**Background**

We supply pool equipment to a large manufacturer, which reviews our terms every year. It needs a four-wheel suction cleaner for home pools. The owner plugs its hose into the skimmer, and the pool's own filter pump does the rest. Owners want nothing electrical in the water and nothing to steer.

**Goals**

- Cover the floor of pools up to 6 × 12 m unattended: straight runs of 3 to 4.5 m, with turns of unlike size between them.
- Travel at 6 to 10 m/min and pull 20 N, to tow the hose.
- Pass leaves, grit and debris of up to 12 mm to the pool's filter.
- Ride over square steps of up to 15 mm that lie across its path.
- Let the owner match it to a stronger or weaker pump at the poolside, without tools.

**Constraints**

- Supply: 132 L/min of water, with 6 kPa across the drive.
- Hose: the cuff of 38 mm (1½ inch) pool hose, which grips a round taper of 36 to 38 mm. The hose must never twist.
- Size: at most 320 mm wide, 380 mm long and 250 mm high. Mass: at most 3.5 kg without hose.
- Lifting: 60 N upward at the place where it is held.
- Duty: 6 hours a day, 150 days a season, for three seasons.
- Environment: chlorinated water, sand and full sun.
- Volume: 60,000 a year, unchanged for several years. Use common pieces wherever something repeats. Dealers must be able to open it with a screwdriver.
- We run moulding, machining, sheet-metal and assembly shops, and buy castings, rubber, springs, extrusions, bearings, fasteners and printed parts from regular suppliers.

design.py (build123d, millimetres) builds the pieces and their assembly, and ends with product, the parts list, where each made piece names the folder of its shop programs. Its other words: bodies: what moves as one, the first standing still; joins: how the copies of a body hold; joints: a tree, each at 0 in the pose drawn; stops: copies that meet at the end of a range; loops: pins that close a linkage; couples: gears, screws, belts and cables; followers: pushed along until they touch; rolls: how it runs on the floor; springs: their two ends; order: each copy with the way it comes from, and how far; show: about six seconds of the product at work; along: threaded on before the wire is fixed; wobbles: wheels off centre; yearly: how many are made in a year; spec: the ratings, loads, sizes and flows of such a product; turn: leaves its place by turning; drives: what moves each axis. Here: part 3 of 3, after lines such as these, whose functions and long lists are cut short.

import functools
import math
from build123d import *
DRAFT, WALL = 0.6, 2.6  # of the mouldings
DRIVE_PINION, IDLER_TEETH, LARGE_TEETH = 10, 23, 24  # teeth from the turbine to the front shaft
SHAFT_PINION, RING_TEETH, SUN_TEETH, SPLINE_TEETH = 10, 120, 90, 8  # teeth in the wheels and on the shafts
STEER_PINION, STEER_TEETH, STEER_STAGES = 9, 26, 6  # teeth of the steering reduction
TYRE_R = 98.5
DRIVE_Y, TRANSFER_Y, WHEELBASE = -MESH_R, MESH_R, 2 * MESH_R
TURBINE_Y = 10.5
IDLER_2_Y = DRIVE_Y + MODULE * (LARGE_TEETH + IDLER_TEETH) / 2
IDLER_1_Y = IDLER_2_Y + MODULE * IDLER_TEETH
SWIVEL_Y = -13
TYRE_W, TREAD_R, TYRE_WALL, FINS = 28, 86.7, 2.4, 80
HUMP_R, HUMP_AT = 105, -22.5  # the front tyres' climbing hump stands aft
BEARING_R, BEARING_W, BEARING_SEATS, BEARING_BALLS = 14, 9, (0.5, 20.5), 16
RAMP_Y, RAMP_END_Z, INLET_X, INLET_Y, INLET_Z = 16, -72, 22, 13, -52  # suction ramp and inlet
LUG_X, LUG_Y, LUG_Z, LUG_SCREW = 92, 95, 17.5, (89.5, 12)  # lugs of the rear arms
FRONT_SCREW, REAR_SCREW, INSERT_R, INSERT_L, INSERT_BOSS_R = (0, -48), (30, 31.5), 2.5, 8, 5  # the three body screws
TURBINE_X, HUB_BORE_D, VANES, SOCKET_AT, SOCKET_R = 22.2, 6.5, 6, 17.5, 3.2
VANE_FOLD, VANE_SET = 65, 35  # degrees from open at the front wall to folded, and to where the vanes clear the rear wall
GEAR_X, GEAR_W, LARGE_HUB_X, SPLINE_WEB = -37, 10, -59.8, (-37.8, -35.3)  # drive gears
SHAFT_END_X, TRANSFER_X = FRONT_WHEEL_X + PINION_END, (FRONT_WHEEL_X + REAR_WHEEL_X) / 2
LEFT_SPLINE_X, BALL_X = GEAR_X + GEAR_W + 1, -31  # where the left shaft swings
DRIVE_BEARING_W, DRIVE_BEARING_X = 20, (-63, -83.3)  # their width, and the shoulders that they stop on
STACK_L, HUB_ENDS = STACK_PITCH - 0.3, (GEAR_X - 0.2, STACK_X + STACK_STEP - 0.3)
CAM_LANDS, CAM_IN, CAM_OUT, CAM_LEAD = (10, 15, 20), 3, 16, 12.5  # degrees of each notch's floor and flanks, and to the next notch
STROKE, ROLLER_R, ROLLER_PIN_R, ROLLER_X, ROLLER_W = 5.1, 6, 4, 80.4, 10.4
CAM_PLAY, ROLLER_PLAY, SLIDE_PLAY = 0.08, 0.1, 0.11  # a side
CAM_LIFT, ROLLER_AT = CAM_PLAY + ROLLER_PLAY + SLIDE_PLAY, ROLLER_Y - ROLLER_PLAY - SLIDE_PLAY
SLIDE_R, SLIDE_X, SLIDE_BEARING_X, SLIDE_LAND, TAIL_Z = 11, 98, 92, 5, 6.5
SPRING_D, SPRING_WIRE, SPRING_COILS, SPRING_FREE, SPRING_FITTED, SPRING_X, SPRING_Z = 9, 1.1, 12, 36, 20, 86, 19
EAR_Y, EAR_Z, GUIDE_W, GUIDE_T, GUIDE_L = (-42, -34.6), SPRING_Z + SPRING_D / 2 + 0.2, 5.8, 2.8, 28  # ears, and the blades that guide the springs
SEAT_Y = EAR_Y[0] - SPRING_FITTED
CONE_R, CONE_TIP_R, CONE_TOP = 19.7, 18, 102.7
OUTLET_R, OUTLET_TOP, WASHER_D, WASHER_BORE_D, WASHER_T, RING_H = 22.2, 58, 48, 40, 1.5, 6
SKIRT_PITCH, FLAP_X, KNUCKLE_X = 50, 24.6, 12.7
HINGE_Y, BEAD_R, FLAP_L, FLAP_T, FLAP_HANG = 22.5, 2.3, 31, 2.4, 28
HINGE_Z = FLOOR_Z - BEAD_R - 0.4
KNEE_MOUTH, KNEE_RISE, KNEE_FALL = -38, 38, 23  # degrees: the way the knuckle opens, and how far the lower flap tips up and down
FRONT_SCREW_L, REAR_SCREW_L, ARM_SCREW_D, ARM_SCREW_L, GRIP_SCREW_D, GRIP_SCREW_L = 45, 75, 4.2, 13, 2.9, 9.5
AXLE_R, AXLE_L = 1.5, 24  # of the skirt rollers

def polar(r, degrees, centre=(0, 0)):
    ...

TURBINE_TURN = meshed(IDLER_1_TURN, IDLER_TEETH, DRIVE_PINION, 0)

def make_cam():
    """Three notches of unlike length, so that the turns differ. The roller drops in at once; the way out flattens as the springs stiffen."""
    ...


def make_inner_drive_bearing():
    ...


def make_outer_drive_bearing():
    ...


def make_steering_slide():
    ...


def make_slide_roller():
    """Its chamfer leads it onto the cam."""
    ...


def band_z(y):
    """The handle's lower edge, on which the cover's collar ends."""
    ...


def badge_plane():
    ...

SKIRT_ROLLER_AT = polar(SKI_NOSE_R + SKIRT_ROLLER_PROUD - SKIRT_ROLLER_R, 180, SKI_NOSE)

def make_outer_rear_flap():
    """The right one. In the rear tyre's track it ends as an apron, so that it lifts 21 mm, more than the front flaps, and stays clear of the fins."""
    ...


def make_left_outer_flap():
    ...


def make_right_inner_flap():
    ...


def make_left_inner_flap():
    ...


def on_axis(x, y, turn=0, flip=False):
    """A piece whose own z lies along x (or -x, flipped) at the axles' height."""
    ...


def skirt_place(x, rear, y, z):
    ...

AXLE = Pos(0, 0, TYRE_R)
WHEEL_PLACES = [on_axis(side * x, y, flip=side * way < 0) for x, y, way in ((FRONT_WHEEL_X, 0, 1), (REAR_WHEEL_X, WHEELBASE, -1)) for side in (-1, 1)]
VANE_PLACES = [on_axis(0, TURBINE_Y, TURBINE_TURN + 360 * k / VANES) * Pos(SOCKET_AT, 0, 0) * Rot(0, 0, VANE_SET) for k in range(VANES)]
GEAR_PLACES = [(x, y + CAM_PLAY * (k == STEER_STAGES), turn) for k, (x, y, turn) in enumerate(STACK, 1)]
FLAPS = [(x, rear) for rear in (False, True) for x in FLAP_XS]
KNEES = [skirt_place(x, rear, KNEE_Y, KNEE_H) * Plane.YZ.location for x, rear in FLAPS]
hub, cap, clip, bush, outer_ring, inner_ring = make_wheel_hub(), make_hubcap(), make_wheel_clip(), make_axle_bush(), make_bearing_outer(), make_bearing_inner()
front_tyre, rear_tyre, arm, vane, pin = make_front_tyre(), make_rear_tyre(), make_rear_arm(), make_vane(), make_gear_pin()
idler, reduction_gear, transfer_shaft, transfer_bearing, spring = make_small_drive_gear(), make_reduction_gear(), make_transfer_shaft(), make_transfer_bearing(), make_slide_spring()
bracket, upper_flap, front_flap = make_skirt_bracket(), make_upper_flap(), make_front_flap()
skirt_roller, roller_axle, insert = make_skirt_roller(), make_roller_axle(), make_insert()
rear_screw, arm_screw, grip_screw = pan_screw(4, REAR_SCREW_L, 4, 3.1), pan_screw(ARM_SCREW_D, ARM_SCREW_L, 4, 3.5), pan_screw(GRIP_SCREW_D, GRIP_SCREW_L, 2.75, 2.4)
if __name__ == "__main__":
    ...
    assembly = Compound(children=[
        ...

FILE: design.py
        on_axis(DRIVE_BEARING_X[0] - DRIVE_BEARING_W, DRIVE_Y) * make_inner_drive_bearing(),  # Inner drive bearing-1
        on_axis(DRIVE_BEARING_X[1] - DRIVE_BEARING_W, DRIVE_Y) * make_outer_drive_bearing(),  # Outer drive bearing-1
        *[on_axis(*place) * reduction_gear for place in GEAR_PLACES],  # Reduction gear
        on_axis(0, *GEAR_PLACES[-1][1:]) * make_cam(),  # Cam-1
        on_axis(0, -SLIDE_PLAY) * make_steering_slide(),  # Steering slide-1
        on_axis(ROLLER_X + 0.2, ROLLER_AT) * make_slide_roller(),  # Slide roller-1
        *[AXLE * Pos(SPRING_X, SEAT_Y, side * SPRING_Z) * Rot(-90, 0, 0) * spring for side in (1, -1)],  # Slide spring
        *[on_axis(0, 0, flip=side < 0) * arm for side in (-1, 1)],  # Rear arm
        *[on_axis(side * (LUG_X + WALL), LUG_SCREW[0], flip=side < 0) * Pos(0, way * LUG_SCREW[1], 0) * arm_screw for side in (-1, 1) for way in (1, -1)],  # Arm screw
        *[on_axis(side * TRANSFER_X, TRANSFER_Y, flip=side < 0) * transfer_shaft for side in (-1, 1)],  # Transfer shaft
        *[on_axis(0, TRANSFER_Y, flip=side < 0) * transfer_bearing for side in (-1, 1)],  # Transfer bearing
        *[place * hub for place in WHEEL_PLACES],  # Wheel hub
        *[place * Rot(0, 0, side * HUMP_AT) * front_tyre for place, side in zip(WHEEL_PLACES, (-1, 1))],  # Front tyre
        *[place * rear_tyre for place in WHEEL_PLACES[2:]],  # Rear tyre
        *[place * cap for place in WHEEL_PLACES],  # Hubcap
        *[place * Pos(0, 0, seat) * outer_ring for place in WHEEL_PLACES for seat in BEARING_SEATS],  # Bearing outer race
        *[place * Pos(0, 0, seat) * inner_ring for place in WHEEL_PLACES for seat in BEARING_SEATS],  # Bearing inner race
        *[place * bush for place in WHEEL_PLACES],  # Axle bush
        *[place * clip for place in WHEEL_PLACES],  # Wheel clip
        *[skirt_place(side * SKIRT_PITCH, rear, HINGE_Y, TYRE_R + HINGE_Z) * bracket for rear in (False, True) for side in (-1, 1)],  # Skirt bracket
        *[skirt_place(x, rear, HINGE_Y, TYRE_R + HINGE_Z) * Rot(90 - FLAP_HANG, 0, 0) * upper_flap for x, rear in FLAPS],  # Upper flap
        *[place * front_flap for place in KNEES[:4]],  # Front flap
        KNEES[4] * make_outer_rear_flap(),  # Outer rear flap-1
        KNEES[5] * make_right_inner_flap(),  # Right inner flap-1
        KNEES[6] * make_left_inner_flap(),  # Left inner flap-1
        KNEES[7] * make_left_outer_flap(),  # Left outer flap-1
        *[place * Pos(*SKIRT_ROLLER_AT, 0) * skirt_roller for place in KNEES[:4]],  # Skirt roller
        *[place * Pos(*SKIRT_ROLLER_AT, -AXLE_L / 2) * roller_axle for place in KNEES[:4]],  # Roller axle
    ])

GREY, BLUE, TYRE_BLUE, BLACK, WHITE, CREAM = "#d6d2d6 plastic", "#2f56a8 plastic", "#0f5fc0 plastic", "#2a2a2c plastic", "#f2f2f0 plastic", "#efe3c4 plastic"
ACETAL, STAINLESS = "acetal (POM)", "stainless steel 316"
MADE = {
    "Lower body": ("ABS", BLACK), "Shroud": ("ASA", GREY), "Top cover": ("ASA", GREY), "Handle": ("ASA", BLUE), "Badge": ("PC", "#b4bcc4 plastic"), "Throat": ("ABS", BLACK),
    "Swivel cone": (ACETAL, GREY), "Swivel washer": ("PP", BLUE), "Swivel ring": (ACETAL, WHITE), "Turbine hub": (ACETAL, CREAM), "Vane": (ACETAL, CREAM),
    "Main shaft": (STAINLESS, "stainless steel"), "Gear pin": (STAINLESS, "stainless steel"), "Steering pin": (STAINLESS, "stainless steel"), "Shaft retainer": ("PA6", CREAM),
    "Small drive gear": (ACETAL, WHITE), "Large drive gear": (ACETAL, WHITE), "Right drive shaft": ("PBT-GF30", BLACK), "Left drive shaft": ("PBT-GF30", BLACK),
    "Inner drive bearing": (ACETAL, WHITE), "Outer drive bearing": (ACETAL, WHITE), "Reduction gear": (ACETAL, WHITE), "Cam": (ACETAL, WHITE),
    "Steering slide": (ACETAL, WHITE), "Slide roller": (ACETAL, WHITE), "Slide spring": (STAINLESS, "stainless steel"),
    "Rear arm": ("ASA", GREY), "Transfer shaft": ("PBT-GF30", BLACK), "Transfer bearing": (ACETAL, WHITE),
    "Wheel hub": (ACETAL, BLACK), "Front tyre": ("TPU", TYRE_BLUE), "Rear tyre": ("TPU", TYRE_BLUE), "Hubcap": ("ASA", GREY), "Axle bush": ("ABS", "#c0281e plastic"), "Wheel clip": (ACETAL, GREY),
    "Skirt bracket": (ACETAL, BLACK), "Upper flap": ("PP", BLACK), "Skirt roller": (ACETAL, "#3c3c3e plastic"),
    # The lower flaps are heavier than water, so that each skirt sinks to the floor
    **dict.fromkeys(("Front flap", "Outer rear flap", "Right inner flap", "Left inner flap", "Left outer flap"), (ACETAL, BLACK)),
}
WHEEL_BEARING = "ball bearing 28 x 9 with 1/2 inch hexagon bore, acetal races, stainless balls"
BOUGHT = {
    "Insert": {"bought": f"INSERT M4x{INSERT_L}", "material": STAINLESS, "finish": "stainless steel"},
    "Shroud screw": {"bought": f"ISO7045 M4x{FRONT_SCREW_L}", "material": STAINLESS, "finish": "stainless steel"},
    "Handle screw": {"bought": f"cross-recess pan head screw M4 x {REAR_SCREW_L}, DIN 7985, A4", "material": STAINLESS, "finish": "stainless steel", "grams": 7,
                     "threads": [{"male": True, "d": 4, "pitch": 0.7, "from": [0, 0, 0], "to": [0, 0, -REAR_SCREW_L]}]},
    "Grip screw": {"bought": f"TAPPING {GRIP_SCREW_D}x{GRIP_SCREW_L}", "material": STAINLESS, "finish": "stainless steel"},
    "Arm screw": {"bought": f"TAPPING {ARM_SCREW_D}x{ARM_SCREW_L}", "material": STAINLESS, "finish": "stainless steel"},
    "Roller axle": {"bought": f"grooved pin {2 * AXLE_R:g} x {AXLE_L}, half-length taper grooves, ISO 8745, A4", "material": STAINLESS, "finish": "stainless steel", "grams": 1.3},
    "Bearing outer race": {"bought": WHEEL_BEARING, "material": ACETAL, "finish": WHITE, "grams": 2},
    "Bearing inner race": {"bought": WHEEL_BEARING, "material": ACETAL, "finish": WHITE, "grams": 4.5},
}

X, Y, UP = [1, 0, 0], [0, 1, 0], [0, 0, 1]
WHEELS = ["right front wheel", "left front wheel", "right rear wheel", "left rear wheel"]
TYRES = ["Front tyre-1", "Front tyre-2", "Rear tyre-1", "Rear tyre-2"]
LOWER_FLAPS = [*(f"Front flap-{k}" for k in (1, 2, 3, 4)), "Outer rear flap-1", "Right inner flap-1", "Left inner flap-1", "Left outer flap-1"]
TRANSFERS = ["right transfer shaft", "left transfer shaft"]
WHEEL_RATIO = LARGE_TEETH / DRIVE_PINION * RING_TEETH / SHAFT_PINION
TURBINE_TORQUE, WHEEL_RPM = 0.13, 14


def spot(place, z=0):
    return [round(v, 3) for v in (place * Pos(0, 0, z)).position]


def hinge(name, at, on="frame", **more):
    return {"name": name, "type": "hinge", "on": on, "moves": name, "at": at, "axis": X, **more}


def gears(follows, drive, ratio, *between):
    return {"follows": follows, "drive": drive, "ratio": ratio, "between": list(between)}


def put(copies, way=None, travel=None, **more):
    copies = [copies] if isinstance(copies, str) else copies
    return {"put": copies, **({"from": list(way), "travel": travel} if way else {}), **more}


def wheel_group(k):
    """Bearings, tyre and hubcap go on the hub."""
    out = (WHEEL_PLACES[k] * Pos(0, 0, 1)).position - WHEEL_PLACES[k].position
    out = [round(v) for v in out]
    back = [-v for v in out]
    races = [[f"Bearing outer race-{n}", f"Bearing inner race-{n}"] for n in (2 * k + 1, 2 * k + 2)]
    return out, {"group": WHEELS[k], "steps": [put(f"Wheel hub-{k + 1}"), put(races[0], back, 15), put(races[1], out, 15), put(TYRES[k], out, 35), put(f"Hubcap-{k + 1}", out, 12)]}


def order():
    steps = [put("Lower body-1"), put(["Insert-1", "Insert-2", "Insert-3"], UP, 12)]
    for k, side in enumerate((-1, 1)):
        outboard, inboard, (_, wheel) = [side, 0, 0], [-side, 0, 0], wheel_group(k + 2)
        steps += [put(f"Axle bush-{k + 1}", outboard, 25), wheel,
                  {"group": f"arm {k + 1}", "steps": [put(f"Rear arm-{k + 1}"), put(f"Axle bush-{k + 3}", inboard, 25), put(f"@{WHEELS[k + 2]}", inboard, 40), put(f"Wheel clip-{k + 3}", inboard, 20)]},
                  put(f"@arm {k + 1}", Y, 70), put(f"Transfer bearing-{k + 1}", outboard, 35), put([f"Arm screw-{2 * k + 1}", f"Arm screw-{2 * k + 2}"], outboard, 30),
                  put(f"Transfer shaft-{k + 1}", outboard, 55)]
    right, forward, aft, lift = [-1, 0, 0], [0, -2.7, 0.6], [0, 2.7, 0.6], [0, 0, 70]
    steps += [{"group": "turbine", "steps": [put("Turbine hub-1"), put([f"Vane-{k + 1}" for k in range(VANES)], X, 60)]}, put("@turbine", UP, 70)]
    # One hand holds each drive gear while the other pushes its pin or shaft in; the reduction gears lie on their saddles
    for k in (1, 2):
        steps += [put(f"Small drive gear-{k}", path=[[0, -3, 0], lift]), put(f"Gear pin-{k}", right, 120)]
    steps += [put("Inner drive bearing-1", right, 50), put("Outer drive bearing-1", right, 45), put("Large drive gear-1", path=[[11.5, 0, 0], lift]), put("Right drive shaft-1", right, 75),
              *(put(f"Reduction gear-{k}", path=[forward if k % 2 else aft, lift]) for k in range(1, STEER_STAGES)), put("Steering pin-1", X, 120),
              {"group": "cam", "steps": [put("Cam-1"), put("Reduction gear-6", right, 12)]}, put("@cam", path=[[0, 2.45, 0.6], lift]),
              put("Main shaft-1", right, 245), put("Shaft retainer-1", UP, 30),
              # The slide goes in at the aft end of its stroke, while the ramps squeeze its springs; it is then pushed forward and home, onto the cam
              {"group": "slide", "steps": [put("Steering slide-1"), put("Slide roller-1", right, 14), put(["Slide spring-1", "Slide spring-2"], [0, -1, 0], 40)]},
              put("@slide", path=[[ROLLER_W, 0, 0], [0, STROKE + SLIDE_PLAY, 0], [25, 0, 0]]), put("Left drive shaft-1", X, 150),
              {"group": "shroud", "steps": [put("Shroud-1"), put("Swivel cone-1", [0, 0, -1], 115), put("Swivel washer-1", UP, 50), put("Swivel ring-1", UP, 50)]},
              put("@shroud", UP, 50), put("Shroud screw-1", UP, 80),
              {"group": "handle", "steps": [put("Top cover-1"), put("Badge-1", [round(v, 3) for v in badge_plane().z_dir], 8), put("Handle-1", UP, 55), put(["Grip screw-1", "Grip screw-2"], [0, 0, -1], 70)]},
              put("@handle", UP, 75), put(["Handle screw-1", "Handle screw-2"], UP, 125), put("Throat-1", [0, 0, -1], 50)]
    for k in range(4):
        way, flaps = 1 if k > 1 else -1, (2 * k, 2 * k + 1)
        swing = {"at": [0, way * HINGE_Y, TYRE_R + HINGE_Z], "axis": X, "angle": way * (90 - FLAP_HANG)}
        steps += [{"group": f"skirt {k + 1}", "steps": [put(f"Skirt bracket-{k + 1}"), put([f"Upper flap-{n + 1}" for n in flaps], UP, 20, turn=swing)]}, put(f"@skirt {k + 1}", [0, 0, -1], 55)]
    out, up = (round(v, 2) for v in polar(14, -KNEE_MOUTH))
    for n in range(4):
        steps += [{"group": f"roller flap {n + 1}", "steps": [put(LOWER_FLAPS[n]), put(f"Skirt roller-{n + 1}", [0, -1, 0], 25), put(f"Roller axle-{n + 1}", X, 45)]}, put(f"@roller flap {n + 1}", path=[[0, -out, up], [0, -45, 0]])]
    steps.append(put(LOWER_FLAPS[4:], path=[[0, out, up], [0, 0, -50]]))
    for k in range(2):
        out, wheel = wheel_group(k)
        steps += [wheel, put(f"@{WHEELS[k]}", out, 40), put(f"Wheel clip-{k + 1}", out, 20)]
    return steps


def show():
    def cam_at(degrees):
        return {"turbine": round(-degrees * (STEER_TEETH / STEER_PINION) ** STEER_STAGES)}

    vanes = {"vane 1": VANE_FOLD - VANE_SET, "vane 3": -VANE_SET, "vane 4": -VANE_SET, "vane 6": VANE_FOLD - VANE_SET}
    front = {f"{part} flap {k}": turn for k in (1, 2, 3, 4) for part, turn in (("upper", -10), ("lower", -22))}
    rear = {f"{part} flap {k}": turn for k in (5, 6, 7, 8) for part, turn in (("upper", 12), ("lower", 20))}
    rollers = {f"skirt roller {k}": 180 for k in (1, 2, 3, 4)}
    moves = [({"turbine": -25, **vanes}, 0.4), ({"turbine": -60, **dict.fromkeys(vanes, 0)}, 0.3),
             ({**cam_at(4.4), "swivel": 60, **front, **rollers}, 1.1), ({**cam_at(8.7), "swivel": 120, **dict.fromkeys(front, 0), **rear}, 1.1),
             ({**cam_at(CAM_LEAD + 0.5), "swivel": 180, **dict.fromkeys(rear, 0)}, 1.1), *((cam_at(CAM_LEAD + past), 1) for past in (1.8, 2.7))]
    return [{"move": move, "seconds": seconds, "steady": True} for move, seconds in moves]


# Nothing is electrical: the pool pump, 132 L/min or more, is the only supply, and the cam the only program.
product = {
    "name": "Four-wheel suction pool cleaner",
    "yearly": 60000,
    "pieces": {**{name: {"folder": name.lower().replace(" ", "_"), "material": material, "finish": finish} for name, (material, finish) in MADE.items()}, **BOUGHT},
    "bodies": {
        "frame": ["Lower body-1"], "turbine": ["Turbine hub-1"], **{f"vane {k}": [f"Vane-{k}"] for k in range(1, VANES + 1)},
        "idler 1": ["Small drive gear-1"], "idler 2": ["Small drive gear-2"], "drive shaft": ["Large drive gear-1", "Right drive shaft-1"], "left shaft": ["Left drive shaft-1"],
        **{f"reduction {k}": [f"Reduction gear-{k}"] for k in range(1, STEER_STAGES)}, "cam": [f"Reduction gear-{STEER_STAGES}", "Cam-1"],
        "slide": ["Steering slide-1"], "slide roller": ["Slide roller-1"], **{name: [f"Transfer shaft-{k + 1}"] for k, name in enumerate(TRANSFERS)},
        **{name: [f"Wheel hub-{k + 1}", TYRES[k], f"Hubcap-{k + 1}", f"Bearing outer race-{2 * k + 1}", f"Bearing outer race-{2 * k + 2}"] for k, name in enumerate(WHEELS)},
        "swivel": ["Swivel cone-1", "Swivel ring-1"], **{f"upper flap {k + 1}": [f"Upper flap-{k + 1}"] for k in range(8)},
        **{f"lower flap {k + 1}": [name, *([f"Roller axle-{k + 1}"] if k < 4 else [])] for k, name in enumerate(LOWER_FLAPS)}, **{f"skirt roller {k}": [f"Skirt roller-{k}"] for k in (1, 2, 3, 4)},
    },
    "joins": [
        *([f"Insert-{k}", "Lower body-1", "press"] for k in (1, 2, 3)), ["Badge-1", "Top cover-1", "glue"], ["Throat-1", "Lower body-1", "snap"], ["Swivel ring-1", "Swivel cone-1", "snap"],
        *([name, "Lower body-1", "press"] for name in ("Main shaft-1", "Steering pin-1", "Inner drive bearing-1", "Outer drive bearing-1")), ["Shaft retainer-1", "Lower body-1", "snap"],
        *([f"Transfer bearing-{k}", holder, "press"] for k in (1, 2) for holder in ("Lower body-1", f"Rear arm-{k}")),
        *([f"Axle bush-{k + 1}", holder, "glue"] for k, holder in enumerate(("Lower body-1", "Lower body-1", "Rear arm-1", "Rear arm-2"))),
        *([f"Wheel clip-{k}", f"Axle bush-{k}", "snap"] for k in (1, 2, 3, 4)),
        *([name, f"Wheel hub-{k + 1}", "press"] for k in range(4) for name in (TYRES[k], f"Hubcap-{k + 1}", f"Bearing outer race-{2 * k + 1}", f"Bearing outer race-{2 * k + 2}")),
        *([f"Skirt bracket-{k}", "Lower body-1", "snap"] for k in (1, 2, 3, 4)), *([name, f"Upper flap-{k + 1}", "snap"] for k, name in enumerate(LOWER_FLAPS)),
        *([f"Roller axle-{k}", f"Front flap-{k}", "press"] for k in (1, 2, 3, 4)),
    ],

    "joints": [
        hinge("turbine", [0, TURBINE_Y, TYRE_R]),
        *(hinge(f"vane {k + 1}", spot(place), "turbine", range=[-VANE_SET, VANE_FOLD - VANE_SET], slack=True, after={"turbine": round(170 - TURBINE_TURN - 360 * k / VANES)}) for k, place in enumerate(VANE_PLACES)),
        *(hinge(f"idler {k + 1}", [GEAR_X + GEAR_W / 2, y, TYRE_R]) for k, y in enumerate((IDLER_1_Y, IDLER_2_Y))),
        hinge("drive shaft", [DRIVE_BEARING_X[1], DRIVE_Y, TYRE_R]),
        {"name": "left shaft", "type": "ball", "on": "drive shaft", "moves": "left shaft", "at": [BALL_X, DRIVE_Y, TYRE_R], "axis": X, "range": {"tilt": [-3, 3], "lean": [-3, 3], "turn": [0, 0]}},
        *(hinge(f"reduction {k + 1}" if k + 1 < STEER_STAGES else "cam", [x + STACK_L / 2, y, TYRE_R]) for k, (x, y, _) in enumerate(GEAR_PLACES)),
        {"name": "slide", "type": "slide", "on": "frame", "moves": "slide", "at": [SLIDE_X, DRIVE_Y, TYRE_R], "axis": Y, "range": [0, STROKE + CAM_LIFT]},
        hinge("slide roller", [ROLLER_X + ROLLER_W / 2, ROLLER_AT, TYRE_R], "slide"),
        *(hinge(name, spot(place, TYRE_W / 2)) for name, place in zip(WHEELS, WHEEL_PLACES)),
        *(hinge(name, [side * TRANSFER_X, TRANSFER_Y, TYRE_R]) for name, side in zip(TRANSFERS, (-1, 1))),
        hinge("swivel", [0, SWIVEL_Y, TYRE_R + OUTLET_TOP], axis=UP),
        # Each flap hangs loose between its stops, and the floor lifts it
        *(hinge(f"upper flap {k + 1}", spot(skirt_place(x, rear, HINGE_Y, TYRE_R + HINGE_Z)), slack=True) for k, (x, rear) in enumerate(FLAPS)),
        *(hinge(f"lower flap {k + 1}", spot(place), f"upper flap {k + 1}", slack=True) for k, place in enumerate(KNEES)),
        *(hinge(f"skirt roller {k + 1}", spot(place * Pos(*SKIRT_ROLLER_AT, 0)), f"lower flap {k + 1}") for k, place in enumerate(KNEES[:4])),
    ],
    "stops": [{"joint": f"lower flap {k + 1}", "at": turn if rear else -turn, "between": [LOWER_FLAPS[k], f"Upper flap-{k + 1}"]} for k, (_, rear) in enumerate(FLAPS) for turn in (KNEE_RISE, -KNEE_FALL)],
    "loops": [{"between": ["left shaft", "slide"], "type": "slot", "along": X, "at": [SLIDE_BEARING_X, DRIVE_Y, TYRE_R], "axis": UP}],
    "couples": [
        gears("idler 1", "turbine", -DRIVE_PINION / IDLER_TEETH, "Small drive gear-1", "Turbine hub-1"),
        gears("idler 2", "idler 1", -1, "Small drive gear-2", "Small drive gear-1"),
        gears("drive shaft", "idler 2", -IDLER_TEETH / LARGE_TEETH, "Large drive gear-1", "Small drive gear-2"),
        # The left ratio holds while the slide is forward. Aft, the pinion drives the sun gear, and both left wheels run back at 10 to 90
        *(gears(WHEELS[k], "drive shaft", SHAFT_PINION / RING_TEETH, f"Wheel hub-{k + 1}", shaft) for k, shaft in enumerate(("Right drive shaft-1", "Left drive shaft-1"))),
        *(gears(TRANSFERS[k], WHEELS[k], RING_TEETH / SHAFT_PINION, f"Transfer shaft-{k + 1}", f"Wheel hub-{k + 1}") for k in range(2)),
        *(gears(WHEELS[k + 2], TRANSFERS[k], SHAFT_PINION / RING_TEETH, f"Wheel hub-{k + 3}", f"Transfer shaft-{k + 1}") for k in range(2)),
        *(gears(f"reduction {k + 1}" if k + 1 < STEER_STAGES else "cam", f"reduction {k}" if k else "turbine", -STEER_PINION / STEER_TEETH,
                f"Reduction gear-{k + 1}", f"Reduction gear-{k}" if k else "Turbine hub-1") for k in range(STEER_STAGES)),
    ],
    "followers": [{"joint": "slide", "between": ["Slide roller-1", "Cam-1"], "toward": 1}],
    "springs": [{"copy": f"Slide spring-{k + 1}", "from": ["frame", [SPRING_X, SEAT_Y, TYRE_R + side * SPRING_Z]], "to": ["slide", [SPRING_X, EAR_Y[0], TYRE_R + side * SPRING_Z]]} for k, side in enumerate((1, -1))],
    "rolls": {"along": [0, -1, 0], "wheels": [[name, tyre] for name, tyre in zip(WHEELS[2:], TYRES[2:])], "driven_by": WHEELS[2], "wobbles": True},
    # The motor is the turbine, in the chamber that lower body and shroud form together
    "drives": [{"joint": "turbine", "by": ["Lower body-1", "Turbine hub-1"], "rated": TURBINE_TORQUE, "peak": 2 * TURBINE_TORQUE, "speed": round(6 * WHEEL_RPM * WHEEL_RATIO)}],
    "order": order(),
    "show": show(),
    "spec": {"size": [273, 345, 215], "grams": 2800,
             "flows": [{"of": "water", "in": [0, 0, TYRE_R + INLET_Z + 2], "out": [0, SWIVEL_Y, TYRE_R + CONE_TOP - 3], "bore": 14}],
             "work": [{"drive": "turbine", "by": "fluid", "out": WHEELS[0], "travel": round(360 / WHEEL_RATIO, 1), "newtons": 2000, "rated": 1000 * TURBINE_TORQUE}],
             "loads": [{"on": "Handle-1", "newtons": 60, "way": UP, "at": [0, 80, TYRE_R + band_z(80) + 10]}]},
}
